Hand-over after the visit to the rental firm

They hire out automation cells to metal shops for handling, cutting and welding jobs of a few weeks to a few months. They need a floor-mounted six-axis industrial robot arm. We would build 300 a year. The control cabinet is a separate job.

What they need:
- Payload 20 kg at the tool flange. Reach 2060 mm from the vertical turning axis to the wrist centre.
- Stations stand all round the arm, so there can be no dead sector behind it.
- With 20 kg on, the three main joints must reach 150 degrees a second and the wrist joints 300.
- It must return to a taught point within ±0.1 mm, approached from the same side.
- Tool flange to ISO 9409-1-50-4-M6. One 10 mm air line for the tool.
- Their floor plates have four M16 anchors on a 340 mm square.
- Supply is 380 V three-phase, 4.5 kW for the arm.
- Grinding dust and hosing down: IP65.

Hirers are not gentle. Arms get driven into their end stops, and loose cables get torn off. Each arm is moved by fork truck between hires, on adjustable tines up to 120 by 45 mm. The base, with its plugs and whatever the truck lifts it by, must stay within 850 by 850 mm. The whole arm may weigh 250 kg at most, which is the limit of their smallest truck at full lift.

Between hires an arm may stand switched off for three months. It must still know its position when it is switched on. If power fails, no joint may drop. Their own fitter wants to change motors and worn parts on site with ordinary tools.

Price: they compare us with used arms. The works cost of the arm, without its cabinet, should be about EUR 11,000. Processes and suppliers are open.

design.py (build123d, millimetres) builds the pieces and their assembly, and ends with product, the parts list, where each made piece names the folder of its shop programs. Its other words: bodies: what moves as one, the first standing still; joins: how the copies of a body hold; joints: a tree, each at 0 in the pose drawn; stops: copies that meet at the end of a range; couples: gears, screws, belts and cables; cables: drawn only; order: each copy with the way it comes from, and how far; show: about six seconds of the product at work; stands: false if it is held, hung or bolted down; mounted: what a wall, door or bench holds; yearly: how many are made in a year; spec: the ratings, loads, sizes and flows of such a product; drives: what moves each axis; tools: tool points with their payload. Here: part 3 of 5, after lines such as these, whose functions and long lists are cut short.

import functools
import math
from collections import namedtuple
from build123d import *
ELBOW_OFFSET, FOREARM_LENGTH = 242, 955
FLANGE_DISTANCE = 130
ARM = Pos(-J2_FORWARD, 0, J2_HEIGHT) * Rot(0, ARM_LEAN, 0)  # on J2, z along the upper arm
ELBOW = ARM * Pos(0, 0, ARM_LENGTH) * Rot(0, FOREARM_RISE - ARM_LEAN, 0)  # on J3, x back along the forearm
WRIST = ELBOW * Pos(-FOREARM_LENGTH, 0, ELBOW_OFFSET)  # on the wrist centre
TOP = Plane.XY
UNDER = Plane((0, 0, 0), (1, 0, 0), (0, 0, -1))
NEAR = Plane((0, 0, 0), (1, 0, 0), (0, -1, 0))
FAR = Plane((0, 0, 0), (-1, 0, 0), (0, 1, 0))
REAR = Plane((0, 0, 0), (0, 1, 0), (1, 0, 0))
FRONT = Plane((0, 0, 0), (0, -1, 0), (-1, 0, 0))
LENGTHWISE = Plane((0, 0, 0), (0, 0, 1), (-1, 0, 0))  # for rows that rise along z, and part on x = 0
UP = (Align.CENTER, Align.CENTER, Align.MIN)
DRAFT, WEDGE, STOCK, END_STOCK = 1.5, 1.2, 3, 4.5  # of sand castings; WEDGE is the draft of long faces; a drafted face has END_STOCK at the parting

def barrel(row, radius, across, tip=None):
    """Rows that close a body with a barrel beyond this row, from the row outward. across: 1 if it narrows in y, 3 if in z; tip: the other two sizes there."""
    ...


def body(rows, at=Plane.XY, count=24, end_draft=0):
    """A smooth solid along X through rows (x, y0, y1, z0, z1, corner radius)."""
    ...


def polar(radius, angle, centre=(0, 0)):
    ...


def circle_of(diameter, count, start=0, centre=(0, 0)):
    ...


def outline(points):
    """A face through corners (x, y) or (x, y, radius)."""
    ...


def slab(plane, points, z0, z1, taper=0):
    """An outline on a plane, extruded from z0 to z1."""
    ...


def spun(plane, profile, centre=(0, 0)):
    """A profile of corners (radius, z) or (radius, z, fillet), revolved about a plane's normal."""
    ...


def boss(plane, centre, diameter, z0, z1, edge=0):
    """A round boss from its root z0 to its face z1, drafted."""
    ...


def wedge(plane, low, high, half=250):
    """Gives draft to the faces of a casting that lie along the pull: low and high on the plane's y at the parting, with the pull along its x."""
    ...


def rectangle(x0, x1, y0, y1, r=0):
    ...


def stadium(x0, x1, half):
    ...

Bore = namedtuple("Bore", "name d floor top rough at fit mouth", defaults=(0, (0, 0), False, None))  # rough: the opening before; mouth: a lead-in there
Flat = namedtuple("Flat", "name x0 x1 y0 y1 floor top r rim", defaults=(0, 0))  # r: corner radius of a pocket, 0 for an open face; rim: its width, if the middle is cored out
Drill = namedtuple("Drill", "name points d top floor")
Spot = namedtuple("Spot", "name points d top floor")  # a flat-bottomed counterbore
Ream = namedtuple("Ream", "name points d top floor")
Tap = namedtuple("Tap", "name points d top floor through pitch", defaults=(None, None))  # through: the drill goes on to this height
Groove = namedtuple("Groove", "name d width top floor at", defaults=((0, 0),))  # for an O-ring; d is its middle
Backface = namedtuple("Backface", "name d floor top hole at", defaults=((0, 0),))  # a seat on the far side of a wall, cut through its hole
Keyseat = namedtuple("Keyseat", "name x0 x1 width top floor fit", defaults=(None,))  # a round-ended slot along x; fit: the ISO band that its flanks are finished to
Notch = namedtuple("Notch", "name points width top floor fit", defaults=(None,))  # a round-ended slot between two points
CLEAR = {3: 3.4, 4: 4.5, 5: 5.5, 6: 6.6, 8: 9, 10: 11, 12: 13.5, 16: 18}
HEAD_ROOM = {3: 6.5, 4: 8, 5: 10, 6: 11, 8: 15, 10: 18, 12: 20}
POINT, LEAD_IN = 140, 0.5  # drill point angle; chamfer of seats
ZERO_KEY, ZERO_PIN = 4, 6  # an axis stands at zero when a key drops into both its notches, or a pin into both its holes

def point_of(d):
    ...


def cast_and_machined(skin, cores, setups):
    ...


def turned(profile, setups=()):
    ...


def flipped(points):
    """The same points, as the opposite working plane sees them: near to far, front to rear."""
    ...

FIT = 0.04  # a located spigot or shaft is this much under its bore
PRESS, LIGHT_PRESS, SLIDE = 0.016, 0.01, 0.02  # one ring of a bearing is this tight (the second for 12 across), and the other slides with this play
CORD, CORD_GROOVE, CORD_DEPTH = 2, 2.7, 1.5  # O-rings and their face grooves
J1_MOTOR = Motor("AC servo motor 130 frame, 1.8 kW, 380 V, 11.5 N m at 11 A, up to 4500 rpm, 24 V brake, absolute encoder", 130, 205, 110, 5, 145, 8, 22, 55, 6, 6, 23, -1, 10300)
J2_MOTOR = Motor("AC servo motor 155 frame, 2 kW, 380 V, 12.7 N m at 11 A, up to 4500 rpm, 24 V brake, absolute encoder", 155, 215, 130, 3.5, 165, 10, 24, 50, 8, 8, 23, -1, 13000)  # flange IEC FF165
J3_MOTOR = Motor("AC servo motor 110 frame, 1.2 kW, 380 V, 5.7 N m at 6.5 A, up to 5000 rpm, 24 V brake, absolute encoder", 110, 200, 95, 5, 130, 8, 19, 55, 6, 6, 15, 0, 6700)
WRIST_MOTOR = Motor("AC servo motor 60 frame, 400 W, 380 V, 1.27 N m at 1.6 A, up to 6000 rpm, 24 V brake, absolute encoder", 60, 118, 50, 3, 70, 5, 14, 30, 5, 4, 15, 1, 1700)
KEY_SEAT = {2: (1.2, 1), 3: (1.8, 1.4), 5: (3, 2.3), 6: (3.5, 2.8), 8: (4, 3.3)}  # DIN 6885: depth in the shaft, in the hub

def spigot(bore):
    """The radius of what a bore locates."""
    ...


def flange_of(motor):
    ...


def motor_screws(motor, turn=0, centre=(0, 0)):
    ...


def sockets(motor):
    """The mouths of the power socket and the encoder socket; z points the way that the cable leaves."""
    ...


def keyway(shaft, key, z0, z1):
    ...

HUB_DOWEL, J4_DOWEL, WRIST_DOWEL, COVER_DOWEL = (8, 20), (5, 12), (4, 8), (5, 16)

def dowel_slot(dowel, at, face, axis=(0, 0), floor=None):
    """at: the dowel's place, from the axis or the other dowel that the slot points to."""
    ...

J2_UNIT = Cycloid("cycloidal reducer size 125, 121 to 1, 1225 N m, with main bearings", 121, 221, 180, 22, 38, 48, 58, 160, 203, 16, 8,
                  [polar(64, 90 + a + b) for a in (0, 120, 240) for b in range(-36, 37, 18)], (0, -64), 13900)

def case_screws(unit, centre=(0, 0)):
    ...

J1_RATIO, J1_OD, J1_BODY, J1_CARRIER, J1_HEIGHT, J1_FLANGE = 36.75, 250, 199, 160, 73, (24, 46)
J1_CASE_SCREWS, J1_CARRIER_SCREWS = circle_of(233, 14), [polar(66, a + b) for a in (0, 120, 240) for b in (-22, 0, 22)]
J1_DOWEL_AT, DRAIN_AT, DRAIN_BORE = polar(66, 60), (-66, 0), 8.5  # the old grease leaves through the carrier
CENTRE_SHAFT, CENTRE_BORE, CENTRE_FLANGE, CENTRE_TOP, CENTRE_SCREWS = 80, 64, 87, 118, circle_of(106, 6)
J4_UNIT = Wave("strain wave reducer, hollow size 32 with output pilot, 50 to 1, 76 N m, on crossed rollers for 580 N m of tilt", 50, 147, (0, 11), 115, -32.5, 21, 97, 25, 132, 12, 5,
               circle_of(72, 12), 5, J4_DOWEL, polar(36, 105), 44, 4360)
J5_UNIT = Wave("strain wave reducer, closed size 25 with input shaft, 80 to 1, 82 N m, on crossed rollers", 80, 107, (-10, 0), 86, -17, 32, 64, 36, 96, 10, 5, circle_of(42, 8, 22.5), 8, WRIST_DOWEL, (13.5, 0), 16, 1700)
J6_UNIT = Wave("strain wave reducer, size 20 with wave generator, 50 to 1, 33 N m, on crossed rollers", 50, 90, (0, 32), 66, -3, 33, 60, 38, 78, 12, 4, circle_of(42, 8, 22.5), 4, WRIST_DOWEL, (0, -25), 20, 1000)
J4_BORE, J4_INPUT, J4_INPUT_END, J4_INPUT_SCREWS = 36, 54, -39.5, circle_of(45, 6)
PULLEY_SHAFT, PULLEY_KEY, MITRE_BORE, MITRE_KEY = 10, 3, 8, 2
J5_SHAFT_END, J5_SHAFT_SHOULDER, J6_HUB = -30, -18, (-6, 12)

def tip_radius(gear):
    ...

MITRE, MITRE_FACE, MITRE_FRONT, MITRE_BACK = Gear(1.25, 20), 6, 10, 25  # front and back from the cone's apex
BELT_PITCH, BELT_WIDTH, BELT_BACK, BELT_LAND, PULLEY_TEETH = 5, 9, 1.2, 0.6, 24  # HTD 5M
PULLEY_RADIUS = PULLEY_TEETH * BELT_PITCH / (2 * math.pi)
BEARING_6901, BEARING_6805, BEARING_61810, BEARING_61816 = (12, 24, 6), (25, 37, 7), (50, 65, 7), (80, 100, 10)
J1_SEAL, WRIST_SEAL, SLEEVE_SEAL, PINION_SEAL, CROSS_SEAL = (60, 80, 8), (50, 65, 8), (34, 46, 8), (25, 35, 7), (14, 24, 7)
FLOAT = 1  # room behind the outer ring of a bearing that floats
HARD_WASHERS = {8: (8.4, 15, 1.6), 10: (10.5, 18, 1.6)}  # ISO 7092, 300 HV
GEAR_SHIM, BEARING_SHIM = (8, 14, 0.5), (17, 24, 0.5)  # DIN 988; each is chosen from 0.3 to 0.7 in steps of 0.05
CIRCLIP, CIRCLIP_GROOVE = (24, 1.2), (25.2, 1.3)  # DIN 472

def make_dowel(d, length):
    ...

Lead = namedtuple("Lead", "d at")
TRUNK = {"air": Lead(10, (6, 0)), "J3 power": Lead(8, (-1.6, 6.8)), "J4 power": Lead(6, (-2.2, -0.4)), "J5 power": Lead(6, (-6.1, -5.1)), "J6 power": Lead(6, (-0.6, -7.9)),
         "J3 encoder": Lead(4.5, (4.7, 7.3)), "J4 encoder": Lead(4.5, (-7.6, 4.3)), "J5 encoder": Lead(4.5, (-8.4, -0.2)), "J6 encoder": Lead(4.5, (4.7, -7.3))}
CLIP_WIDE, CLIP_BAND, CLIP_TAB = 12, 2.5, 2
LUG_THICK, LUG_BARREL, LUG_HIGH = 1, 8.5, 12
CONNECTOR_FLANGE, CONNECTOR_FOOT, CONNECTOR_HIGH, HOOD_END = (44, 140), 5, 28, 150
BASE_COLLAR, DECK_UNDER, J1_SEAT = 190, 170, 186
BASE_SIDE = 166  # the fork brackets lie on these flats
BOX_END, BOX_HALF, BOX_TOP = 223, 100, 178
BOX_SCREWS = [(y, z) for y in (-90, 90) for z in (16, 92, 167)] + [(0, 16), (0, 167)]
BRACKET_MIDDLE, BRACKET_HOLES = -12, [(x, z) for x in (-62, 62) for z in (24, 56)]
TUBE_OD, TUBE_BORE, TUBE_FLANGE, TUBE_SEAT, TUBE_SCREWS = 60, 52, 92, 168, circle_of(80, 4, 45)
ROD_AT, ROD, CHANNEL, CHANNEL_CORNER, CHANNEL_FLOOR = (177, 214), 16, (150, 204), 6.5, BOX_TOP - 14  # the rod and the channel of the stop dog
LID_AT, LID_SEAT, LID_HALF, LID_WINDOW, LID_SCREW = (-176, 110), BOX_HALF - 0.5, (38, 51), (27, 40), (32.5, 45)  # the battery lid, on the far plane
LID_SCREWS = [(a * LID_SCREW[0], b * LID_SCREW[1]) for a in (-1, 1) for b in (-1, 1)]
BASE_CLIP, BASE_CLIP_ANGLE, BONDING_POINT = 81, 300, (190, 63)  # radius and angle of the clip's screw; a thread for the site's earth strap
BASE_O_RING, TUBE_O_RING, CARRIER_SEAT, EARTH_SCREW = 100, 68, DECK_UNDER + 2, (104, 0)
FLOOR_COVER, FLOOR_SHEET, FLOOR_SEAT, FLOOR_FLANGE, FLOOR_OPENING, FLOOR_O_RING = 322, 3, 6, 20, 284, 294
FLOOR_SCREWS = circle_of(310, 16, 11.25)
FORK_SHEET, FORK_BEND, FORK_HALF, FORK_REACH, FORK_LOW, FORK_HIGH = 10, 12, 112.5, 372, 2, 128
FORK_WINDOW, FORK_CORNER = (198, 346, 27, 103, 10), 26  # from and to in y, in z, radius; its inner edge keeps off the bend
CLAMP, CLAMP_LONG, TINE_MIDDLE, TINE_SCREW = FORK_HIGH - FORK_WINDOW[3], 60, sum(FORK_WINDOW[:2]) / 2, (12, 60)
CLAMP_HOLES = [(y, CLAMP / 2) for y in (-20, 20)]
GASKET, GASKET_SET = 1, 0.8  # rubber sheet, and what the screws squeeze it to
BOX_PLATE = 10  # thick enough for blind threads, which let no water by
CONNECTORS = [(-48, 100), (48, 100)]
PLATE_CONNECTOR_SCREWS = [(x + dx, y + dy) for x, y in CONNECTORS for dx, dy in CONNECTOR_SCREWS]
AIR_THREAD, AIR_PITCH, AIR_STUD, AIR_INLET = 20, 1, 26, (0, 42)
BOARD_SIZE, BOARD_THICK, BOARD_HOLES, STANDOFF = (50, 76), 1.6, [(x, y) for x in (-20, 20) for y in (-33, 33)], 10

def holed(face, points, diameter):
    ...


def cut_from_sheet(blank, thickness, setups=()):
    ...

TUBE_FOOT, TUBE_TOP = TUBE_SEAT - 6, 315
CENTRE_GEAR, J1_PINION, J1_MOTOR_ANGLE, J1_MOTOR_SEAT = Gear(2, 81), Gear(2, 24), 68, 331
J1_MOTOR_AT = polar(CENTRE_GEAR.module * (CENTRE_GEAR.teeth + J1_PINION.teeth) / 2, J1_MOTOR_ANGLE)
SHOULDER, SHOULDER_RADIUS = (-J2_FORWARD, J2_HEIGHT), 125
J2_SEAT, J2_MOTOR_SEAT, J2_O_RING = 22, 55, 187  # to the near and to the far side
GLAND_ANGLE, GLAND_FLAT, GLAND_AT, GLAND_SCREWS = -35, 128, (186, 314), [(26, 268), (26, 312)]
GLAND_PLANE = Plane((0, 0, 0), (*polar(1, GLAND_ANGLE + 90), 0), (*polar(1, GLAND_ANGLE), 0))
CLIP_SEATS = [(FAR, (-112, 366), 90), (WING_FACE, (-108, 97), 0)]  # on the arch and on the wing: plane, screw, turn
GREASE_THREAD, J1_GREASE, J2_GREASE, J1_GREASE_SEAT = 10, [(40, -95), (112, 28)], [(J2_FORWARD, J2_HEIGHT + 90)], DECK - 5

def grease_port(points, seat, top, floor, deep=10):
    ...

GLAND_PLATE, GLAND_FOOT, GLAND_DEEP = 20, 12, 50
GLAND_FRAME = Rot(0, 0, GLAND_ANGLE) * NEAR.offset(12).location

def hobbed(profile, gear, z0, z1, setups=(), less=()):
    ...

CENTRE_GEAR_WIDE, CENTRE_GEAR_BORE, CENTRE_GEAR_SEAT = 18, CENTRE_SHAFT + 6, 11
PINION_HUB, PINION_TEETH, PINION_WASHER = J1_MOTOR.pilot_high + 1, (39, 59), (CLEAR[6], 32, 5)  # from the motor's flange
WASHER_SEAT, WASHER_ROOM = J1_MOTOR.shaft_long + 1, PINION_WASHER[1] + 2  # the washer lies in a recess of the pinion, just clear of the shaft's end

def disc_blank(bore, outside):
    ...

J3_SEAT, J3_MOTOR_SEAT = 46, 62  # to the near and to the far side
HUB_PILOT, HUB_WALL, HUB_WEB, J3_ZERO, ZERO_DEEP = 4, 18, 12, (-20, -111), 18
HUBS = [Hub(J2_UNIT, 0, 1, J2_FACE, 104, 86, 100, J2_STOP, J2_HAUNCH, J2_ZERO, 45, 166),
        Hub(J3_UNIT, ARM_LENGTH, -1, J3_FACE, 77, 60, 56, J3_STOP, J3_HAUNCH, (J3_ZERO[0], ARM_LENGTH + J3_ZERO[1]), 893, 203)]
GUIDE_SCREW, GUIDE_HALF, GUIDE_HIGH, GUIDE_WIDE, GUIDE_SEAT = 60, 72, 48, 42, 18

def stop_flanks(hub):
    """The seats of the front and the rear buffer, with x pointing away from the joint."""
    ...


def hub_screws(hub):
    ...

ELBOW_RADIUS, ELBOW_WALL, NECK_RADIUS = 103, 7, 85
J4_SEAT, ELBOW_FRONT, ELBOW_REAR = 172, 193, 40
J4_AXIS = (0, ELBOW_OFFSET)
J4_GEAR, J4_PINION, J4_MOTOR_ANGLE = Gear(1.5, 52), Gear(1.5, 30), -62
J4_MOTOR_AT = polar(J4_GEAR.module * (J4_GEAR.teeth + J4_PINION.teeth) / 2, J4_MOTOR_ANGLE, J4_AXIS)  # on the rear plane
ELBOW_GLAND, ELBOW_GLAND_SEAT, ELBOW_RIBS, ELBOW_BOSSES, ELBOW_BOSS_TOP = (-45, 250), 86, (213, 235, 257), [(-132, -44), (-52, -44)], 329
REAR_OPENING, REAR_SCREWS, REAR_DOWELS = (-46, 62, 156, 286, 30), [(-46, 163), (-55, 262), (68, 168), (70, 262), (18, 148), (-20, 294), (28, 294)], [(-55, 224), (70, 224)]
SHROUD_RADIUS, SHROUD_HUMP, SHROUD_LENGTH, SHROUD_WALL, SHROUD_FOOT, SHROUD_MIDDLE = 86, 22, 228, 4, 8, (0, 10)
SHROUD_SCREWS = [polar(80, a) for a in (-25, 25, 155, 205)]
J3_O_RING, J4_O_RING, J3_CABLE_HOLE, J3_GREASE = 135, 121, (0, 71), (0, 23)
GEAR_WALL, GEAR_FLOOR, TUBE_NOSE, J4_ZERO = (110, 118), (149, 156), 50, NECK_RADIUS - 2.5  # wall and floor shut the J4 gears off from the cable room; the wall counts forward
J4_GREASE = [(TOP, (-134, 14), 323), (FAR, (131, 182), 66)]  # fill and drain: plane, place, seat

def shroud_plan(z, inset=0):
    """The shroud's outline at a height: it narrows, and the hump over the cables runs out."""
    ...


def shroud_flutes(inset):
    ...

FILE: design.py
def shroud_body(inset, z0):
    """The shroud's outside, or with an inset its room; the screws lie in four flutes."""
    with BuildPart() as cup:
        loft([shroud_plan(z, inset) for z in (z0, SHROUD_LENGTH - inset)], ruled=True)
        fillet(cup.faces().sort_by(Axis.Z)[-1].edges(), 16 - inset)
        for flute in shroud_flutes(inset):
            extrude(Pos(0, 0, SHROUD_FOOT - 3 * inset) * flute, amount=SHROUD_LENGTH + 10, taper=-1.1, mode=Mode.SUBTRACT)
    return cup.part


SHROUD_CUTS = [(UNDER, [Flat("rim", -SHROUD_RADIUS - 3, SHROUD_RADIUS + 3, -SHROUD_RADIUS - SHROUD_HUMP - 3, SHROUD_RADIUS + 3, 0, 2, SHROUD_RADIUS + 2, 28), Drill("screws", SHROUD_SCREWS, CLEAR[4], 0, -SHROUD_FOOT - 1)])]


def shroud_skin():
    return shroud_body(0, -2)


def shroud_cores():
    return [shroud_body(SHROUD_WALL, -25)]


def make_motor_shroud():
    return cast_and_machined(shroud_skin(), shroud_cores(), SHROUD_CUTS)


def shroud_gasket_blank():
    return holed((shroud_plan(0) - (shroud_plan(0, SHROUD_WALL) - shroud_flutes(SHROUD_WALL))).face(), SHROUD_SCREWS, CLEAR[4])


def make_shroud_gasket():
    return cut_from_sheet(shroud_gasket_blank(), GASKET)


REAR_COVER, REAR_COVER_OUTLINE = 16, [(-63, 141, 14), (78, 141, 30), (78, 303, 38), (-63, 303, 38)]
J4_MOTOR_SEAT = ELBOW_REAR + REAR_COVER
REAR_GLAND, AIR_OUTLET, CABLE_GLAND = (30, 262), (-20, 260), 25  # the J4 plugs pass the gland's thread
GLAND_LEADS = [Lead(TRUNK["J4 power"].d, (0, -4)), Lead(TRUNK["J4 encoder"].d, (0, 4))]

REAR_COVER_CUTS = [(TOP, [Bore("motor pilot", WRIST_MOTOR.pilot, -1, REAR_COVER, 0, J4_MOTOR_AT, True, REAR_COVER), Tap("motor screws", motor_screws(WRIST_MOTOR, 0, J4_MOTOR_AT), 5, REAR_COVER, 5),
                          Spot("screw heads", REAR_SCREWS, HEAD_ROOM[5], REAR_COVER, 10), Drill("screws", REAR_SCREWS, CLEAR[5], 10, -1), Ream("dowel hole", REAR_DOWELS[:1], COVER_DOWEL[0], REAR_COVER, -1),
                          dowel_slot(COVER_DOWEL, (REAR_DOWELS[1][0] - REAR_DOWELS[0][0], 0), REAR_COVER, REAR_DOWELS[0], -0.5),
                          Tap("cable gland", [REAR_GLAND], CABLE_GLAND, REAR_COVER, 5, -1, 1.5), Tap("air outlet", [AIR_OUTLET], AIR_THREAD, REAR_COVER, -2, -3, AIR_PITCH)])]


def make_elbow_cover():
    return cut_from_sheet(outline(REAR_COVER_OUTLINE), REAR_COVER, REAR_COVER_CUTS)


# The J4 input stage; z counts forward from J3
J4_GEAR_FACE, J4_PINION_FACE, J4_BEARING = (J4_SEAT + J4_INPUT_END - 7, J4_SEAT + J4_INPUT_END + 5), (124, 138), GEAR_WALL[1] - BEARING_6805[2]
J4_GEAR_PROFILE = [(J4_BORE / 2 + 0.5, J4_GEAR_FACE[0]), (tip_radius(J4_GEAR), J4_GEAR_FACE[0]), (tip_radius(J4_GEAR), J4_GEAR_FACE[1]), (J4_INPUT / 2 + LEAD_IN, J4_GEAR_FACE[1]),
                   (J4_INPUT / 2, J4_GEAR_FACE[1] - LEAD_IN), (J4_INPUT / 2, J4_SEAT + J4_INPUT_END), (J4_BORE / 2 + 0.5, J4_SEAT + J4_INPUT_END)]
J4_GEAR_CUTS = [(UNDER, [Drill("screws", J4_INPUT_SCREWS, CLEAR[4], -J4_GEAR_FACE[0], -J4_SEAT - J4_INPUT_END - 1)])]
J4_SHAFT_END, J4_JOURNAL = WRIST_MOTOR.pilot_high + 1 - J4_MOTOR_SEAT, (BEARING_6805[0] + PRESS) / 2
J4_SOCKET, J4_SEAL = WRIST_MOTOR.shaft_long + 2 - J4_MOTOR_SEAT, J4_BEARING - FLOAT - PINION_SEAL[2] - 1
J4_SCREW_SEAT, J4_SCREW_WAY = J4_SOCKET + 7, 14  # a screw in the hollow shaft draws it onto the shoulder of the motor's shaft
J4_PINION_PROFILE = [(CLEAR[4] / 2, J4_SOCKET + point_of(12.5 - CLEAR[4])), (6.25, J4_SOCKET), (WRIST_MOTOR.shaft / 2, J4_SOCKET), (WRIST_MOTOR.shaft / 2, J4_SHAFT_END + LEAD_IN), (7.5, J4_SHAFT_END), (11.5, J4_SHAFT_END),
                     (11.5, J4_SEAL - 6), (J4_JOURNAL, J4_SEAL - 3), (J4_JOURNAL, GEAR_WALL[1]), (14.2, GEAR_WALL[1]), (14.2, J4_PINION_FACE[0] - 3), (17.2, J4_PINION_FACE[0]),
                     (tip_radius(J4_PINION), J4_PINION_FACE[0]), (tip_radius(J4_PINION), J4_PINION_FACE[1]), (J4_SCREW_WAY / 2, J4_PINION_FACE[1]), (J4_SCREW_WAY / 2, J4_SCREW_SEAT), (CLEAR[4] / 2, J4_SCREW_SEAT)]
KEY_PLANE = Plane((0, 0, 0), (0, 0, 1), (1, 0, 0))  # faces a shaft's key, with x along the shaft
J4_PINION_CUTS = [(KEY_PLANE, [Keyseat("key slot", J4_SHAFT_END - 6, J4_SOCKET - 1, WRIST_MOTOR.key, 11.5, 5, "JS9")])]  # DIN 6885, for an h9 key
J4_TUBE_SPIGOT = WRIST_MOTOR.pilot / 2 + 0.045  # pressed into the bore that also locates the motor
J4_TUBE_SEAT, J4_TUBE_O_RING, J4_TUBE_CORD = (BEARING_6805[1] + SLIDE) / 2, TUBE_NOSE - CORD_DEPTH, GEAR_WALL[0] + 3
J4_TUBE_GROOVE = (TUBE_NOSE - 2 * CORD_DEPTH, J4_TUBE_CORD - CORD_GROOVE / 2, J4_TUBE_CORD + CORD_GROOVE / 2)  # diameter, from, to
J4_TUBE_PROFILE = [(16, -J4_MOTOR_SEAT + 4), (24.5, -J4_MOTOR_SEAT + 4), (J4_TUBE_SPIGOT, -J4_MOTOR_SEAT + 5.5), (J4_TUBE_SPIGOT, -ELBOW_REAR), (27.5, -ELBOW_REAR), (27.5, -ELBOW_REAR + 6),
                   (spigot(TUBE_NOSE), -ELBOW_REAR + 11), (spigot(TUBE_NOSE), GEAR_WALL[1] - 2), (TUBE_NOSE / 2 - 1, GEAR_WALL[1]), (J4_TUBE_SEAT + LEAD_IN, GEAR_WALL[1]), (J4_TUBE_SEAT, GEAR_WALL[1] - LEAD_IN),
                   (J4_TUBE_SEAT, J4_BEARING - FLOAT), (PINION_SEAL[1] / 2 + 0.3, J4_BEARING - FLOAT), (PINION_SEAL[1] / 2, J4_BEARING - FLOAT - 0.8), (PINION_SEAL[1] / 2, J4_SEAL), (16, J4_SEAL)]


def make_j4_gear():
    return hobbed(J4_GEAR_PROFILE, J4_GEAR, *J4_GEAR_FACE, J4_GEAR_CUTS)


def make_j4_pinion_shaft():
    return hobbed(J4_PINION_PROFILE, J4_PINION, *J4_PINION_FACE, J4_PINION_CUTS)


def make_j4_bearing_tube():
    d, z0, z1 = J4_TUBE_GROOVE
    with BuildPart() as tube:
        add(turned(J4_TUBE_PROFILE))
        add(spun(TOP, rectangle(d / 2, TUBE_NOSE, z0, z1)), mode=Mode.SUBTRACT)
    return tube.part


# ================================================================ forearm (in the frame WRIST)
CHEEK_RADIUS, COVER_SEAT, FORK_GAP, FORK_BOSS = 72, 72, 58.5, 47.5
J4_FACE = FOREARM_LENGTH - J4_SEAT - J4_UNIT.face
FOREARM_END, END_WALL = J4_FACE + 3, J4_FACE - 12
FOREARM_SECTIONS = [(0, 66, CHEEK_RADIUS, 8), (150, 66, 74, 9), (400, 66, 75, 12), (540, 67, 77, 32), (630, 70, 81, 56), (700, 82, 84, 76), (FOREARM_END + END_STOCK, NECK_RADIUS, NECK_RADIUS, 82)]  # x, half width, half height, corner radius
COVER_HALF, COVER_END, COVER_RIM, COVER_CROWN, COVER_WALL, COVER_GASKET_WIDE = 69, 668, 6, 30, 4.5, 12
COVER_SCREWS = [(-63, 0), (COVER_END - 6, 0)] + [(x, z) for x in range(60, 541, 120) for z in (-63, 63)]
CROTCH = [(132, 50), (205, 100)]
WRIST_SEAT, BELT_SPANS = 62, (240, 340)  # of the J5 unit and the motor plates; J5 and J6 motors from the wrist centre
PLATE_SLOTS = [(x, z) for x in (-47, 47) for z in (-24, 24)]
CARTRIDGE_PILOT, CARTRIDGE_SCREWS, SLEEVE_FLANGE, END_HOLE = 62, circle_of(74, 4, 45), 60, 50
MOTOR_PLATE, CHEEK_POCKET, ACCESS_HOLE, ACCESS_CORE, J4_OUTPUT_O_RING = 5, 65, 84, 80, 88
PAD_INSIDE, FOREARM_CLIP, SLEEVE_SEAT, J5_ZERO, J5_PIN = WRIST_SEAT - 12, (450, -16), J4_FACE - 4, (51, 0), 4  # J5's pin hole, on the far plane, is shut by a set screw


@functools.cache
def forearm_skin():
    rows = [(x, -w, w, -h, h, r) for x, w, h, r in FOREARM_SECTIONS]
    with BuildPart() as forearm:
        add(body(barrel(rows[0], -CHEEK_RADIUS, 3)[::-1] + rows, count=44, end_draft=DRAFT))
        lands = extrude(NEAR * stadium(-COVER_HALF - 0.5, COVER_END + 0.5, COVER_HALF + 0.5), amount=COVER_SEAT + 5, both=True, mode=Mode.PRIVATE)
        add(lands & wedge(LENGTHWISE, -COVER_SEAT - 3.5, COVER_SEAT + 3.5))  # for the covers
    return forearm.part


@functools.cache
def forearm_cores():
    with BuildPart() as core:
        crotch = [(-100, 100), *CROTCH[::-1]]
        add(slab(NEAR, crotch + [(x, -z) for x, z in crotch[::-1]], -FORK_GAP, FORK_GAP))
        for plane, bore in ((NEAR, J5_UNIT.body), (FAR, CARTRIDGE_PILOT)):
            add(spun(plane, [(0, FORK_BOSS), (57, FORK_BOSS, 2), (59, FORK_GAP + 1), (0, FORK_GAP + 1)]), mode=Mode.SUBTRACT)
            add(spun(plane, rectangle(0, bore / 2 - STOCK, 0, 105)))
        add(spun(REAR, rectangle(0, ACCESS_CORE / 2, CROTCH[0][0] - 10, CROTCH[0][0] + 20)))  # a long driver reaches the screws of J4 through it
        add(body([(x, -w, w, -h, h, r) for x, w, h, r in ((141, 59, 46, 9), (176, 59.5, 68.5, 10), (400, 59.5, 69.5, 11), (540, 59, 71, 28), (640, 58, 75, 48), (700, 70, 77, 65), (END_WALL - 2, 76, 77, 72))], count=30))
        add(spun(REAR, rectangle(0, END_HOLE / 2 - STOCK, END_WALL - 10, FOREARM_END + 35)))
        add(boss(NEAR, FOREARM_CLIP, 20, -70, -PAD_INSIDE), mode=Mode.SUBTRACT)  # seat of the cable clip
        for way, span in zip((1, -1), BELT_SPANS):
            add(slab(NEAR, rectangle(span - 64, span + 64, -42, 42, 8), way * PAD_INSIDE, way * 70), mode=Mode.SUBTRACT)  # pad of the motor plate
            add(slab(NEAR, rectangle(66, 610, -53, 53, 14), way * CHEEK_POCKET, way * 105))
            add(slab(NEAR, rectangle(span - 36, span + 36, -way * 36, way * 55, 8), 0, way * 105))
        for way, x0, x1 in ((1, 314, 610), (-1, 186, 266), (-1, 470, 610)):
            add(slab(NEAR, rectangle(x0, x1, -53, 53, 14), 0, way * 105))
    return [core.part]


def cover_side(way, span):
    land = sorted((way * (-COVER_HALF - 2), way * (COVER_END + 2)))
    return [Flat("land of the cover", *land, -COVER_HALF - 2, COVER_HALF + 2, COVER_SEAT, COVER_SEAT + 7, COVER_HALF + 1), Tap("cover screws", [(way * x, z) for x, z in COVER_SCREWS], 4, COVER_SEAT, COVER_SEAT - 7.5),
            Flat("seat of the motor plate", way * span - 62, way * span + 62, -39, 39, WRIST_SEAT, CHEEK_POCKET, 8.5), Tap("plate screws", [(way * span + x, z) for x, z in PLATE_SLOTS], 5, WRIST_SEAT, 48, 46)]


FOREARM_CUTS = [
    (FAR, [*cover_side(-1, BELT_SPANS[1]), Bore("cartridge bore, rough", CARTRIDGE_PILOT - 0.5, FORK_BOSS - 1, COVER_SEAT, CARTRIDGE_PILOT - 2 * STOCK, mouth=COVER_SEAT), Tap("cartridge screws", CARTRIDGE_SCREWS, 5, COVER_SEAT, COVER_SEAT - 12),
           Tap("clip screw", flipped([FOREARM_CLIP]), 5, CHEEK_POCKET, PAD_INSIDE - 2, PAD_INSIDE - 4), Tap("J5 zero", [J5_ZERO], 6, COVER_SEAT, COVER_SEAT - 9), Ream("J5 zero", [J5_ZERO], J5_PIN, COVER_SEAT - 11, FORK_BOSS - 1),
           Notch("J4 zero", [(9 - FOREARM_END, 0), (-3 - FOREARM_END, 0)], ZERO_KEY, NECK_RADIUS + 1, J4_ZERO)]),
    (NEAR, [*cover_side(1, BELT_SPANS[0]), Bore("seat of the J5 unit", J5_UNIT.od + 2, WRIST_SEAT, COVER_SEAT, 80), Bore("pilot of the J5 unit", J5_UNIT.body, FORK_BOSS - 1, WRIST_SEAT, 80, fit=True, mouth=WRIST_SEAT),
            Bore("cartridge bore, in line", CARTRIDGE_PILOT, -COVER_SEAT - 1, -FORK_BOSS, CARTRIDGE_PILOT - 0.5, fit=True), Tap("unit screws", case_screws(J5_UNIT), 5, WRIST_SEAT, WRIST_SEAT - 9.5)]),
    (REAR, [Bore("end face", 2 * NECK_RADIUS + 8, FOREARM_END, FOREARM_END + END_STOCK, 44), Bore("pilot of the J4 output", J4_UNIT.output, J4_FACE, FOREARM_END, 44, fit=True, mouth=FOREARM_END),
            Groove("O-ring groove", J4_OUTPUT_O_RING, CORD_GROOVE, J4_FACE, J4_FACE - CORD_DEPTH), Bore("seat of the cable sleeve", SLEEVE_FLANGE, SLEEVE_SEAT, J4_FACE, 44, fit=True, mouth=J4_FACE),
            Bore("way of the cables", END_HOLE, END_WALL - 3, SLEEVE_SEAT, 44), dowel_slot(J4_DOWEL, *flipped([J4_UNIT.dowel_at]), J4_FACE),
            Backface("screw seats", 83, END_WALL - 4, END_WALL, END_HOLE), Drill("output screws", J4_UNIT.output_screws, CLEAR[5], J4_FACE, END_WALL - 1)]),
    (FRONT, [Bore("seat of the access plug", ACCESS_HOLE, -CROTCH[0][0] - 12, -CROTCH[0][0], ACCESS_CORE)]),  # the plug seals in it
]


def make_forearm():
    return cast_and_machined(forearm_skin(), forearm_cores(), FOREARM_CUTS)


# The crown, from the rim up: height, nose, tail, half height
CROWN = [(COVER_RIM - 1, -58, COVER_END - 11, 58.5), (16, -50, COVER_END - 24, 56), (25, -40, COVER_END - 44, 52.5), (COVER_CROWN, -29, COVER_END - 66, 47)]
COVER_CUTS = [(UNDER, [Flat("sealing face", -COVER_HALF - 2, COVER_END + 2, -COVER_HALF - 2, COVER_HALF + 2, 0, 2), Drill("screws", COVER_SCREWS, CLEAR[4], 0, -COVER_RIM - 1)]),
              (TOP, [Spot("screw seats", COVER_SCREWS, 8.5, COVER_RIM + 2, COVER_RIM - 1)])]


def cover_skin():
    with BuildPart() as cover:
        extrude(Pos(0, 0, -2) * stadium(-COVER_HALF, COVER_END, COVER_HALF), amount=COVER_RIM + 2, taper=2)
        fillet(cover.edges().group_by(Axis.Z)[-1], 1.2)
        loft([Pos(0, 0, z) * stadium(*plan) for z, *plan in CROWN])
    return cover.part


def cover_cores():
    with BuildPart() as core:
        room = [(-12, -57.5, COVER_END - 11, 56.5), (-3, -56, COVER_END - 13, 55.5), (5, -53, COVER_END - 17, 53.6), (14, -46, COVER_END - 27, 51.6), (21, -38, COVER_END - 42, 49), (COVER_CROWN - COVER_WALL + 0.5, -27, COVER_END - 68, 44)]
        loft([Pos(0, 0, z) * stadium(*plan) for z, *plan in room])
    return [core.part]


def make_side_cover():
    return cast_and_machined(cover_skin(), cover_cores(), COVER_CUTS)


def cover_gasket_blank():
    inner = COVER_HALF - COVER_GASKET_WIDE
    return holed((stadium(-COVER_HALF, COVER_END, COVER_HALF) - stadium(-inner, COVER_END - COVER_GASKET_WIDE, inner)).face(), COVER_SCREWS, CLEAR[4])


def make_cover_gasket():
    return cut_from_sheet(cover_gasket_blank(), GASKET)


# The sleeve turns with the forearm, and keeps the grease of the J4 gears from the leads: a lip seal runs on its end, and an O-ring lies in its flange
SLEEVE_END, SLEEVE_O_RING = FOREARM_LENGTH - GEAR_WALL[0] + 10, 57
SLEEVE_PROFILE = [(16, SLEEVE_SEAT), (spigot(SLEEVE_FLANGE), SLEEVE_SEAT), (spigot(SLEEVE_FLANGE), J4_FACE - CORD_DEPTH), ((SLEEVE_O_RING - CORD_GROOVE) / 2, J4_FACE - CORD_DEPTH), ((SLEEVE_O_RING - CORD_GROOVE) / 2, J4_FACE),
                  (SLEEVE_SEAL[0] / 2, J4_FACE), (SLEEVE_SEAL[0] / 2, SLEEVE_END - 3), (16.2, SLEEVE_END), (15.3, SLEEVE_END), (14.5, SLEEVE_END - 2), (14.5, SLEEVE_SEAT + 2)]


def make_cable_sleeve():
    return turned(SLEEVE_PROFILE)


MOTOR_PLATE_CUTS = [(TOP, [Tap("motor screws", motor_screws(WRIST_MOTOR), WRIST_MOTOR.screw, MOTOR_PLATE, -2, -4)])]


def motor_plate_blank():
    with BuildSketch(mode=Mode.PRIVATE) as blank:
        RectangleRounded(118, 72, 7)
        Circle(WRIST_MOTOR.pilot / 2 + 0.3, mode=Mode.SUBTRACT)
        with Locations(*PLATE_SLOTS):
            SlotOverall(CLEAR[5] + 6, CLEAR[5], mode=Mode.SUBTRACT)  # to tension the belt
    return blank.face()


def make_motor_plate():
    return cut_from_sheet(motor_plate_blank(), MOTOR_PLATE, MOTOR_PLATE_CUTS)


# Pulleys; z counts out from the forearm's middle plane
PULLEY_FLANGE, PULLEY_FACE, PULLEY_END, PULLEY_RIM, PULLEY_DISC = 80, 81.5, 92.5, 43, 2
PULLEY_GROOVE, PULLEY_DEPTH, PULLEY_TIP = 3.2, 2.2, PULLEY_RADIUS - BELT_LAND


def pulley_profile(bore, hub=None):
    back = [(bore / 2 + LEAD_IN, hub), (12, hub), (12, PULLEY_FLANGE)] if hub else [(bore / 2 + LEAD_IN, PULLEY_FLANGE)]
    return [*back, (PULLEY_RIM / 2, PULLEY_FLANGE), (PULLEY_RIM / 2, PULLEY_FACE), (PULLEY_TIP, PULLEY_FACE), (PULLEY_TIP, PULLEY_END), (bore / 2, PULLEY_END), (bore / 2, back[0][1] + LEAD_IN)]


def toothed_pulley(profile, bore, key):
    with BuildPart() as pulley:
        add(turned(profile))
        with BuildSketch(Plane.XY.offset(PULLEY_FACE)):
            with PolarLocations(PULLEY_TIP - PULLEY_DEPTH + 4, PULLEY_TEETH):
                SlotOverall(8, PULLEY_GROOVE)
        extrude(amount=PULLEY_END - PULLEY_FACE, mode=Mode.SUBTRACT)
        add(keyway(bore, key, 0, 100), mode=Mode.SUBTRACT)
    return pulley.part


MOTOR_PULLEY_PROFILE, WRIST_PULLEY_PROFILE = pulley_profile(WRIST_MOTOR.shaft, WRIST_SEAT + WRIST_MOTOR.pilot_high + 1), pulley_profile(PULLEY_SHAFT)


def make_motor_pulley():
    return toothed_pulley(MOTOR_PULLEY_PROFILE, WRIST_MOTOR.shaft, WRIST_MOTOR.key)


def make_wrist_pulley():
    return toothed_pulley(WRIST_PULLEY_PROFILE, PULLEY_SHAFT, PULLEY_KEY)


def make_pulley_disc():
    return cut_from_sheet(disc_blank(CLEAR[4], PULLEY_RIM), PULLEY_DISC)


# ================================================================ wrist (in the frame WRIST)
WRIST_RADIUS, WRIST_SIDE, WRIST_FRONT, J6_SEAT, J6_HOUSING_END, J6_PILOT = 56, 45, 62, 82, 100, 56
J5_FACE, WRIST_SCREW_SEAT, J5_O_RING, J6_O_RING = WRIST_SEAT - J5_UNIT.face, 21, 58, 65
WRIST_BEARING = WRIST_SIDE - WRIST_SEAL[2] - BEARING_61810[2]  # the seal's shell holds the outer ring against this shoulder
WRIST_GREASE, WRIST_GREASE_SEAT = [(TOP, (0, 4)), (REAR, (4, 0))], WRIST_RADIUS - 4  # fill and drain of the mitre gears' room
J6_FACE = J6_SEAT + J6_UNIT.face
WRIST_ROWS = [(x, -WRIST_RADIUS, WRIST_RADIUS, -WRIST_SIDE - 2, WRIST_SIDE + 2, r) for x, r in ((-WRIST_FRONT - END_STOCK, 43), (-40, 30), (0, 10))]


@functools.cache
def wrist_skin():
    return body(WRIST_ROWS + barrel(WRIST_ROWS[-1], WRIST_RADIUS, 1), NEAR, 20, DRAFT)


@functools.cache
def wrist_cores():
    with BuildPart() as core:
        add(spun(FAR, [(0, -16), (42, -16, 5), (42, 23, 5), (27, 23), (27, 70), (0, 70)]))
        add(spun(FRONT, [(0, 20), (27, 20), (27, 51, 4), (13, 51), (13, 90), (0, 90)]))
        add(slab(NEAR, rectangle(-60, 0, -30, 30), 17, 30), mode=Mode.SUBTRACT)  # keeps the seat of the J5 output whole
    return [core.part, spun(NEAR, rectangle(0, J5_UNIT.body / 2 - 2, J5_FACE + 6, 70))]


WRIST_CUTS = [
    (NEAR, [Flat("side", -68, 58, -58, 58, WRIST_SIDE, WRIST_SIDE + 2), Bore("room of the J5 unit", J5_UNIT.body + 2, WRIST_SEAT - J5_UNIT.high - 1, WRIST_SIDE),
            Bore("pilot of the J5 output", J5_UNIT.output, J5_FACE, WRIST_SEAT - J5_UNIT.high - 1, fit=True, mouth=WRIST_SEAT - J5_UNIT.high - 1),
            Groove("O-ring groove", J5_O_RING, CORD_GROOVE, J5_FACE, J5_FACE - CORD_DEPTH), Drill("output screws", J5_UNIT.output_screws, CLEAR[J5_UNIT.output_screw], J5_FACE, 15),
            dowel_slot(WRIST_DOWEL, J5_UNIT.dowel_at, J5_FACE, floor=WRIST_SCREW_SEAT - 0.5)]),
    (FAR, [Flat("side", -58, 68, -58, 58, WRIST_SIDE, WRIST_SIDE + 2), Bore("seal seat", WRIST_SEAL[1], WRIST_SIDE - WRIST_SEAL[2], WRIST_SIDE, 54, fit=True, mouth=WRIST_SIDE),
           Bore("bearing seat", BEARING_61810[1] - PRESS, WRIST_BEARING, WRIST_SIDE - WRIST_SEAL[2], 54, fit=True), Bore("shoulder", 60, 22, WRIST_BEARING, 54),
           Bore("seat of the washers", 58, -WRIST_SCREW_SEAT, -16), Ream("J5 zero", [J5_ZERO], J5_PIN, WRIST_SIDE, WRIST_SIDE - 6)]),
    (FRONT, [Flat("front", -50, 50, -58, 58, WRIST_FRONT, WRIST_FRONT + END_STOCK), Bore("pilot of the J6 housing", J6_PILOT, WRIST_FRONT - 4.5, WRIST_FRONT, 26, fit=True, mouth=WRIST_FRONT),
             Bore("way of its stem", 32, 50, WRIST_FRONT - 4.5, 26),
             Groove("O-ring groove", J6_O_RING, CORD_GROOVE, WRIST_FRONT, WRIST_FRONT - CORD_DEPTH), Tap("unit screws", case_screws(J6_UNIT), J6_UNIT.screw, WRIST_FRONT, WRIST_FRONT - 9.5)]),
    *((plane, grease_port([at], WRIST_GREASE_SEAT, WRIST_RADIUS + 1, 37, 13)) for plane, at in WRIST_GREASE),
]


def make_wrist_body():
    return cast_and_machined(wrist_skin(), wrist_cores(), WRIST_CUTS)


# Each mitre shaft runs in two bearings, between a lip and a circlip. A shim before the circlip takes up its end play, and one behind the gear sets the mesh; z counts from the wrist centre
MITRE_BEARING, OUTER_BEARING, MITRE_KEY_AT = MITRE_BACK + 3, 58, (MITRE_FRONT + 3, MITRE_FRONT + 13)
BEARING_SEAT, BEARING_WIDE, MITRE_WASHER = (BEARING_6901[1] + SLIDE) / 2, BEARING_6901[2], (3.2, 12, 2)
CIRCLIP_AT = OUTER_BEARING + BEARING_WIDE + BEARING_SHIM[2]
CIRCLIP_SEAT = (CIRCLIP_GROOVE[0], CIRCLIP_AT, CIRCLIP_AT + CIRCLIP_GROOVE[1])  # diameter, from, to
SPACER_PROFILE = rectangle(10, BEARING_SEAT - 0.05, MITRE_BEARING + BEARING_WIDE, OUTER_BEARING - 0.04)  # between the outer rings; a little short, so that the shim takes up the bearings' play and no more
LIP = [(BEARING_SEAT, MITRE_BEARING), (10, MITRE_BEARING), (10, MITRE_BEARING - 2)]
CARTRIDGE_END = COVER_SEAT + 6
CARTRIDGE_PROFILE = [*LIP, (23.8, MITRE_BEARING - 2), (25 - SLIDE / 2, MITRE_BEARING + 0.5), (25 - SLIDE / 2, FORK_BOSS), (CARTRIDGE_PILOT / 2 - 0.6, FORK_BOSS), ((CARTRIDGE_PILOT - FIT) / 2, FORK_BOSS + 0.6),
                     ((CARTRIDGE_PILOT - FIT) / 2, COVER_SEAT), (43, COVER_SEAT), (43, CARTRIDGE_END), (BEARING_SEAT + LEAD_IN, CARTRIDGE_END), (BEARING_SEAT, CARTRIDGE_END - LEAD_IN)]
CARTRIDGE_CUTS = [(TOP, [Drill("screws", CARTRIDGE_SCREWS, CLEAR[5], CARTRIDGE_END, COVER_SEAT - 1), Tap("jacking threads", circle_of(74, 2, 90), 5, CARTRIDGE_END, COVER_SEAT - 2, COVER_SEAT - 4)])]
NOSE_SCREWS, NOSE_FLANGE = circle_of(103, 16, 11.25), J6_HOUSING_END + 3
J6_HOUSING_PROFILE = [*LIP, (12.5, MITRE_BEARING - 2), (15, MITRE_BEARING + 0.5), (15, WRIST_FRONT - 4), (J6_PILOT / 2 - 0.5, WRIST_FRONT - 4), ((J6_PILOT - FIT) / 2, WRIST_FRONT - 3.5), ((J6_PILOT - FIT) / 2, WRIST_FRONT),
                      (WRIST_RADIUS - 1, WRIST_FRONT), (WRIST_RADIUS, WRIST_FRONT + 1), (WRIST_RADIUS, J6_HOUSING_END - 0.5), (WRIST_RADIUS - 0.5, J6_HOUSING_END), (J6_UNIT.od / 2 + LEAD_IN, J6_HOUSING_END),
                      (J6_UNIT.od / 2, J6_HOUSING_END - LEAD_IN), (J6_UNIT.od / 2, J6_SEAT), (J6_UNIT.body / 2 + 0.5, J6_SEAT), (J6_UNIT.body / 2 + 0.5, J6_SEAT - 4), (BEARING_SEAT + LEAD_IN, J6_SEAT - 4), (BEARING_SEAT, J6_SEAT - 4.5)]
J6_HOUSING_CUTS = [(TOP, [Drill("unit screws", case_screws(J6_UNIT), CLEAR[4], J6_SEAT, WRIST_FRONT - 1), Tap("nose ring screws", NOSE_SCREWS, 3, J6_HOUSING_END, J6_HOUSING_END - 8)])]


def bearing_housing(profile, setups):
    d, z0, z1 = CIRCLIP_SEAT
    with BuildPart() as housing:
        add(turned(profile, setups))
        with Locations((0, 0, z0)):
            Cylinder(d / 2, z1 - z0, align=UP, mode=Mode.SUBTRACT)
    return housing.part


def make_bearing_cartridge():
    return bearing_housing(CARTRIDGE_PROFILE, CARTRIDGE_CUTS)


def make_bearing_spacer():
    return turned(SPACER_PROFILE)


def make_j6_housing():
    return bearing_housing(J6_HOUSING_PROFILE, J6_HOUSING_CUTS)


def mitre_shaft(shoulder, end, d, key, screw):
    """Profile, tapped ends and keyseats of a shaft with a mitre gear at its inner end."""
    start, seat, outer, journal = MITRE_FRONT + 0.5, (MITRE_BORE - FIT / 2) / 2, (d - FIT / 2) / 2, (BEARING_6901[0] + LIGHT_PRESS) / 2
    back = MITRE_BACK + GEAR_SHIM[2]
    profile = [(0, start), (seat - 0.4, start), (seat, start + 0.4), (seat, back), (journal - 0.4, back), (journal, back + 0.4), (journal, MITRE_BEARING + BEARING_WIDE), (7.5, MITRE_BEARING + BEARING_WIDE),
               (7.5, OUTER_BEARING), (journal, OUTER_BEARING), (journal, shoulder - 0.3), (journal - 0.3, shoulder), (outer, shoulder), (outer, end - 0.4), (outer - 0.4, end), (0, end)]
    return profile, [(KEY_PLANE, [Keyseat("gear key", *MITRE_KEY_AT, MITRE_KEY, seat, MITRE_BORE / 2 - KEY_SEAT[MITRE_KEY][0]), Keyseat("outer key", end - 11, end - 1, key, outer, d / 2 - KEY_SEAT[key][0])]),
                     (UNDER, [Tap("gear screw", [(0, 0)], 3, -start, -start - 8)]), (TOP, [Tap("end screw", [(0, 0)], screw, end, end - 2 * screw - 2.5)])]


CROSS_SHAFT_END, J6_SHAFT_END = PULLEY_END - 0.5, J6_SEAT + J6_HUB[1] - 0.5
# The end screw clamps pulley, seal track and bearing against the collar of the cross shaft, whose bearing seat ends inside the ring
CROSS_SHAFT = mitre_shaft(OUTER_BEARING + BEARING_WIDE - 0.2, CROSS_SHAFT_END, PULLEY_SHAFT, PULLEY_KEY, 4)
J6_SHAFT = mitre_shaft(J6_SEAT + J6_HUB[0], J6_SHAFT_END, MITRE_BORE, MITRE_KEY, 3)


def make_cross_shaft():
    return turned(*CROSS_SHAFT)


def make_j6_shaft():
    return turned(*J6_SHAFT)


NOSE_PROFILE = [(J6_UNIT.od / 2 + 0.2, J6_HOUSING_END), (55.5, J6_HOUSING_END), (55.5, NOSE_FLANGE), (53, NOSE_FLANGE), (52.5, 111), (47.5, J6_FACE - 1), (J6_UNIT.od / 2 + 0.2, J6_FACE - 1)]
NOSE_CUTS = [(TOP, [Spot("screw notches", NOSE_SCREWS, HEAD_ROOM[3], J6_FACE - 1, NOSE_FLANGE), Drill("screws", NOSE_SCREWS, CLEAR[3], NOSE_FLANGE, J6_HOUSING_END - 1),
                    Notch("J6 zero, in line with the tool pin", [(0, 43), (0, 52)], ZERO_KEY, J6_FACE - 1, J6_FACE - 3)])]


def make_nose_ring():
    return turned(NOSE_PROFILE, NOSE_CUTS)


TOOL_RIM, TOOL_RECESS, TOOL_CIRCLE, TOOL_SCREW_SEAT = 63, 31.5, 50, J6_FACE + 5.5  # ISO 9409-1-50-4-M6
TOOL_SPIGOT = (J6_UNIT.bore + 0.6 - FIT) / 2
TOOL_PROFILE = [(0, J6_FACE - 3), (TOOL_SPIGOT - 0.5, J6_FACE - 3), (TOOL_SPIGOT, J6_FACE - 2.5), (TOOL_SPIGOT, J6_FACE), ((TOOL_RIM - FIT) / 2, J6_FACE), ((TOOL_RIM - FIT) / 2, FLANGE_DISTANCE - 0.5),
                (TOOL_RIM / 2 - 0.5, FLANGE_DISTANCE), (0, FLANGE_DISTANCE)]
TOOL_CUTS = [(TOP, [Bore("tool recess", TOOL_RECESS, FLANGE_DISTANCE - 6, FLANGE_DISTANCE, fit=True, mouth=FLANGE_DISTANCE), Tap("tool screws", circle_of(TOOL_CIRCLE, 4, 45), 6, FLANGE_DISTANCE, J6_FACE - 2, J6_FACE - 4),
                    Ream("tool pin", [(0, TOOL_CIRCLE / 2)], 6, FLANGE_DISTANCE, J6_FACE - 1), Spot("screw heads", J6_UNIT.output_screws, HEAD_ROOM[4], FLANGE_DISTANCE, TOOL_SCREW_SEAT),
                    Drill("screws", J6_UNIT.output_screws, CLEAR[4], TOOL_SCREW_SEAT, J6_FACE - 1)]),
             (UNDER, [dowel_slot(WRIST_DOWEL, (J6_UNIT.dowel_at[0], -J6_UNIT.dowel_at[1]), -J6_FACE)])]


def make_tool_flange():
    return turned(TOOL_PROFILE, TOOL_CUTS)


# ================================================================ where the pieces sit
WORLD = Location()
FLIP, PULLEY_PHASE = Rot(180, 0, 0), 180 / PULLEY_TEETH


def on(frame, plane, z=0, at=(0, 0), turn=0):
    """A place on a working plane of a link, looking the way that the plane does."""
    return frame * plane.location * Pos(*at, z) * Rot(0, 0, turn)


def into(frame, plane, z=0, at=(0, 0), turn=0):
    return on(frame, plane, z, at, turn) * FLIP


def pattern(place, z, points):
    return [place * Pos(*point, z) for point in points]


def spot(place, x=0, y=0, z=0):
    return [round(v, 3) for v in (place * Pos(x, y, z)).position]


def heading(place, x=0, y=0, z=1):
    return [round(v, 5) for v in ((place * Pos(x, y, z)).position - place.position).normalized()]


J1_AT, J2_AT, J3_AT = on(WORLD, TOP, J1_SEAT), on(WORLD, NEAR, J2_SEAT, SHOULDER), on(ELBOW, NEAR, J3_SEAT)

J4_AT, J5_AT, J6_AT = on(ELBOW, FRONT, J4_SEAT, J4_AXIS), into(WRIST, NEAR, WRIST_SEAT), on(WRIST, FRONT, J6_SEAT)
CENTRE_GEAR_AT = on(J1_AT, TOP, CENTRE_FLANGE, turn=J1_MOTOR_ANGLE)
J4_GEAR_AT = on(ELBOW, FRONT, 0, J4_AXIS, 180 - J4_MOTOR_ANGLE)
J4_PINION_AT = on(ELBOW, FRONT, 0, *flipped([J4_MOTOR_AT]), 180 - J4_MOTOR_ANGLE + 180 / J4_PINION.teeth)
J5_PULLEY_AT, CROSS_AT, J6_SHAFT_AT = on(WRIST, NEAR, turn=PULLEY_PHASE), on(WRIST, FAR, turn=PULLEY_PHASE), on(WRIST, FRONT, turn=180 / MITRE.teeth - PULLEY_PHASE)
SIDES = [on(WRIST, NEAR), on(WRIST, FAR, turn=180)]  # of the forearm; on both, x runs back from the wrist centre
BELT_DRIVES = [side * Pos(span, 0) for side, span in zip(SIDES, BELT_SPANS)]
MOTOR_PULLEYS = [drive * Rot(0, 0, PULLEY_PHASE) for drive in BELT_DRIVES]
MOTORS = [(J1_MOTOR, into(WORLD, TOP, J1_MOTOR_SEAT, J1_MOTOR_AT, J1_MOTOR_ANGLE + 90)), (J2_MOTOR, into(WORLD, FAR, J2_MOTOR_SEAT, *flipped([SHOULDER]))), (J3_MOTOR, into(ELBOW, FAR, J3_MOTOR_SEAT, turn=180)),
          (WRIST_MOTOR, into(ELBOW, REAR, J4_MOTOR_SEAT, J4_MOTOR_AT, 90)), *((WRIST_MOTOR, drive * Pos(0, 0, WRIST_SEAT)) for drive in BELT_DRIVES)]
ROTORS = [MOTORS[0][1] * Rot(0, 0, 180 / J1_PINION.teeth), J2_AT * Pos(0, 0, -J2_SEAT - J2_MOTOR_SEAT), J3_AT * Pos(0, 0, -J3_SEAT - J3_MOTOR_SEAT), J4_PINION_AT * Pos(0, 0, -J4_MOTOR_SEAT),
          *(pulley * Pos(0, 0, WRIST_SEAT) for pulley in MOTOR_PULLEYS)]
PLUGS = [[place * mouth for mouth in sockets(motor)] for motor, place in MOTORS]
PLATE_AT = on(WORLD, REAR, BOX_END + GASKET_SET)
CONNECTORS_AT = pattern(PLATE_AT, BOX_PLATE + GASKET_SET, CONNECTORS)
FLOOR_AT, EARTH_AT = on(WORLD, UNDER, -FLOOR_SEAT), on(WORLD, UNDER, -CARRIER_SEAT, EARTH_SCREW, 90)
LID = on(WORLD, FAR, LID_SEAT + GASKET_SET, LID_AT)
BOARD_AT = into(LID, TOP, -STANDOFF)
STOP_ROD_AT = on(WORLD, FAR, 0, *flipped([ROD_AT]))
FORKS = [Pos(BRACKET_MIDDLE, 0) * Rot(0, 0, turn) for turn in (0, 180)]
CLAMPS = [fork * Pos(way * (FORK_HALF - FORK_SHEET), -TINE_MIDDLE, FORK_WINDOW[3]) * Rot(0, 0, 90 - 90 * way) for fork in FORKS for way in (1, -1)]
TINE_SCREWS = [clamp * Pos(-CLAMP / 2, 0, TINE_SCREW[1] + 1) for clamp in CLAMPS]  # drawn back, clear of the windows
GUIDES = [ARM * Pos(0, -hub.guide_seat, hub.guide_at + GUIDE_WIDE / 2) * FLIP for hub in HUBS]
BUFFERS = [on(ARM, flank) for hub in HUBS for flank in stop_flanks(hub)]
FITTINGS = [GLAND_FRAME * Pos(*GLAND_AT, -2), on(ELBOW, NEAR, ELBOW_GLAND_SEAT, ELBOW_GLAND)]
SHROUD_AT, REAR_COVER_AT = on(ELBOW, FAR, J3_MOTOR_SEAT + GASKET_SET, SHROUD_MIDDLE), on(ELBOW, REAR, ELBOW_REAR)
AIR_UNIONS = [PLATE_AT * Pos(*AIR_INLET, BOX_PLATE), REAR_COVER_AT * Pos(*AIR_OUTLET, REAR_COVER)]
GLAND_PLACE = REAR_COVER_AT * Pos(*REAR_GLAND, REAR_COVER)
CLIPS = [*(on(WORLD, plane, 0, at, turn) for plane, at, turn in CLIP_SEATS), on(WORLD, UNDER, -DECK_UNDER, polar(BASE_CLIP, -BASE_CLIP_ANGLE), -BASE_CLIP_ANGLE), on(WRIST, NEAR, -PAD_INSIDE, FOREARM_CLIP, 90)]
CLIP_BORES = (35, 16, 35, 13)
COVERS = [side * Pos(0, 0, COVER_SEAT + GASKET_SET) for side in SIDES]
CORD_LOW = CORD_DEPTH / 2  # an O-ring's middle lies this far under its face
GREASE_PLUGS = [*pattern(WORLD, J1_GREASE_SEAT, J1_GREASE), on(WORLD, FAR, J2_MOTOR_SEAT, *J2_GREASE), *(on(ARM, NEAR, hub.face + HUB_WALL, (0, hub.at)) for hub in HUBS), on(ELBOW, UNDER, ELBOW_RADIUS - 3, J3_GREASE),
                *(on(ELBOW, plane, seat, at) for plane, at, seat in J4_GREASE), *(on(WRIST, plane, WRIST_GREASE_SEAT, at) for plane, at in WRIST_GREASE)]
MITRE_SHAFTS = [CROSS_AT, J6_SHAFT_AT]
SMALL_BEARINGS = [shaft * Pos(0, 0, z) for shaft in MITRE_SHAFTS for z in (MITRE_BEARING, OUTER_BEARING)]
HUB_DOWELS = [J1_AT * Pos(*J1_DOWEL_AT), *(on(ARM, NEAR, hub.face, (0, hub.at)) * Pos(*hub.unit.dowel_at) for hub in HUBS)]  # each on the face of its joint
WAVE_DOWELS = [place * Pos(*unit.dowel_at, unit.face) for place, unit in ((J4_AT, J4_UNIT), (J5_AT, J5_UNIT), (J6_AT, J6_UNIT))]
HUB_WASHERS = [pattern(on(ARM, NEAR), hub.face + HUB_WALL, hub_screws(hub)) for hub in HUBS]
J5_WASHERS, J5_ZERO_AT = pattern(on(WRIST, FAR), -WRIST_SCREW_SEAT, J5_UNIT.output_screws), on(WRIST, FAR, COVER_SEAT - 1, J5_ZERO)
SHAFT_ENDS = [CROSS_AT * Pos(0, 0, MITRE_FRONT) * FLIP, J6_SHAFT_AT * Pos(0, 0, MITRE_FRONT) * FLIP, J6_SHAFT_AT * Pos(0, 0, J6_SEAT + J6_HUB[1])]
PULLEYS = [J5_PULLEY_AT, CROSS_AT, *MOTOR_PULLEYS]


def keyed(shaft, middle, d, key):
    return on(shaft, KEY_PLANE, d / 2 - KEY_SEAT[key][0], (middle, 0))


SMALL_KEYS = [keyed(shaft, middle, MITRE_BORE, MITRE_KEY) for shaft, middle in ((CROSS_AT, sum(MITRE_KEY_AT) / 2), (J6_SHAFT_AT, sum(MITRE_KEY_AT) / 2), (J6_SHAFT_AT, J6_SHAFT_END - 6))]


def motor_fixing(k):
    motor, place = MOTORS[k]
    return pattern(place * FLIP, flange_of(motor), motor_screws(motor))


def unit_fixing(place, unit):
    return pattern(place, unit.flange - unit.screw - 1, case_screws(unit))


def on_washers(places, d):
    return [place * Pos(0, 0, HARD_WASHERS[d][2]) for place in places]


def dowel(place, size):
    return place * Pos(0, 0, -size[1] / 2) * make_dowel(*size)


# Cap screws are of class 12.9, those with low heads 10.9. Tightened to what the castings bear under their washers, those of J2, J3 and J5 hold by friction 1.5 times the peak torque or more
Screws = namedtuple("Screws", "d length places standard", defaults=("ISO4762",))
SCREWS = {
    "Fork bracket screw": Screws(12, 25, [place for fork in FORKS for place in pattern(on(fork, NEAR), BASE_SIDE + FORK_SHEET, BRACKET_HOLES)]),
    "Clamp block screw": Screws(8, 25, [place for clamp in CLAMPS for place in pattern(on(clamp, REAR), FORK_SHEET, CLAMP_HOLES)]),
    "Connector plate screw": Screws(5, 20, pattern(PLATE_AT, BOX_PLATE, BOX_SCREWS)),
    "Floor cover screw": Screws(4, 10, pattern(FLOOR_AT, FLOOR_SHEET, FLOOR_SCREWS), "ISO7380"),
    "Connector screw": Screws(4, 10, pattern(PLATE_AT, BOX_PLATE + GASKET_SET + CONNECTOR_FOOT, PLATE_CONNECTOR_SCREWS)),
    "Earth screw": Screws(6, 10, [EARTH_AT * Pos(0, 0, LUG_THICK)]),
    "Lid screw": Screws(4, 18, pattern(LID, BOX_PLATE, LID_SCREWS)),
    "Board screw": Screws(3, 6, pattern(BOARD_AT, BOARD_THICK, BOARD_HOLES)),
    "Cable tube screw": Screws(5, 16, pattern(UNDER.location, -TUBE_FOOT, TUBE_SCREWS)),
    "J1 carrier screw": Screws(12, 35, pattern(UNDER.location, -CARRIER_SEAT, J1_CARRIER_SCREWS)),
    "J1 case screw": Screws(10, 40, pattern(J1_AT * FLIP, -J1_FLANGE[0], J1_CASE_SCREWS)),
    "Centre gear screw": Screws(6, 20, pattern(CENTRE_GEAR_AT, CENTRE_GEAR_SEAT, CENTRE_SCREWS)),
    "J1 pinion screw": Screws(6, 20, [ROTORS[0] * Pos(0, 0, WASHER_SEAT + PINION_WASHER[2])]),
    "J2 input screw": Screws(J2_MOTOR.end_screw, 25, [ROTORS[1] * Pos(0, 0, J2_MOTOR.shaft_long + 8)]),
    "J3 input screw": Screws(J3_MOTOR.end_screw, 20, [ROTORS[2] * Pos(0, 0, J3_MOTOR.shaft_long + 8)]),
    "J4 pinion screw": Screws(WRIST_MOTOR.end_screw, 16, [J4_PINION_AT * Pos(0, 0, J4_SCREW_SEAT)]),
    "J1 motor screw": Screws(8, 25, motor_fixing(0)),
    "J2 motor screw": Screws(10, 25, motor_fixing(1)),
    "J3 motor screw": Screws(8, 25, motor_fixing(2)),
    "J4 motor screw": Screws(5, 16, motor_fixing(3)),
    "Wrist motor screw": Screws(5, 12, motor_fixing(4) + motor_fixing(5)),
    "Clip screw": Screws(5, 8, [clip * Pos(0, 0, CLIP_TAB) for clip in CLIPS]),
    "Gland bracket screw": Screws(8, 25, pattern(GLAND_PLANE.location, GLAND_FLAT + GLAND_FOOT, GLAND_SCREWS)),
    "J2 case screw": Screws(8, 45, unit_fixing(J2_AT, J2_UNIT)),
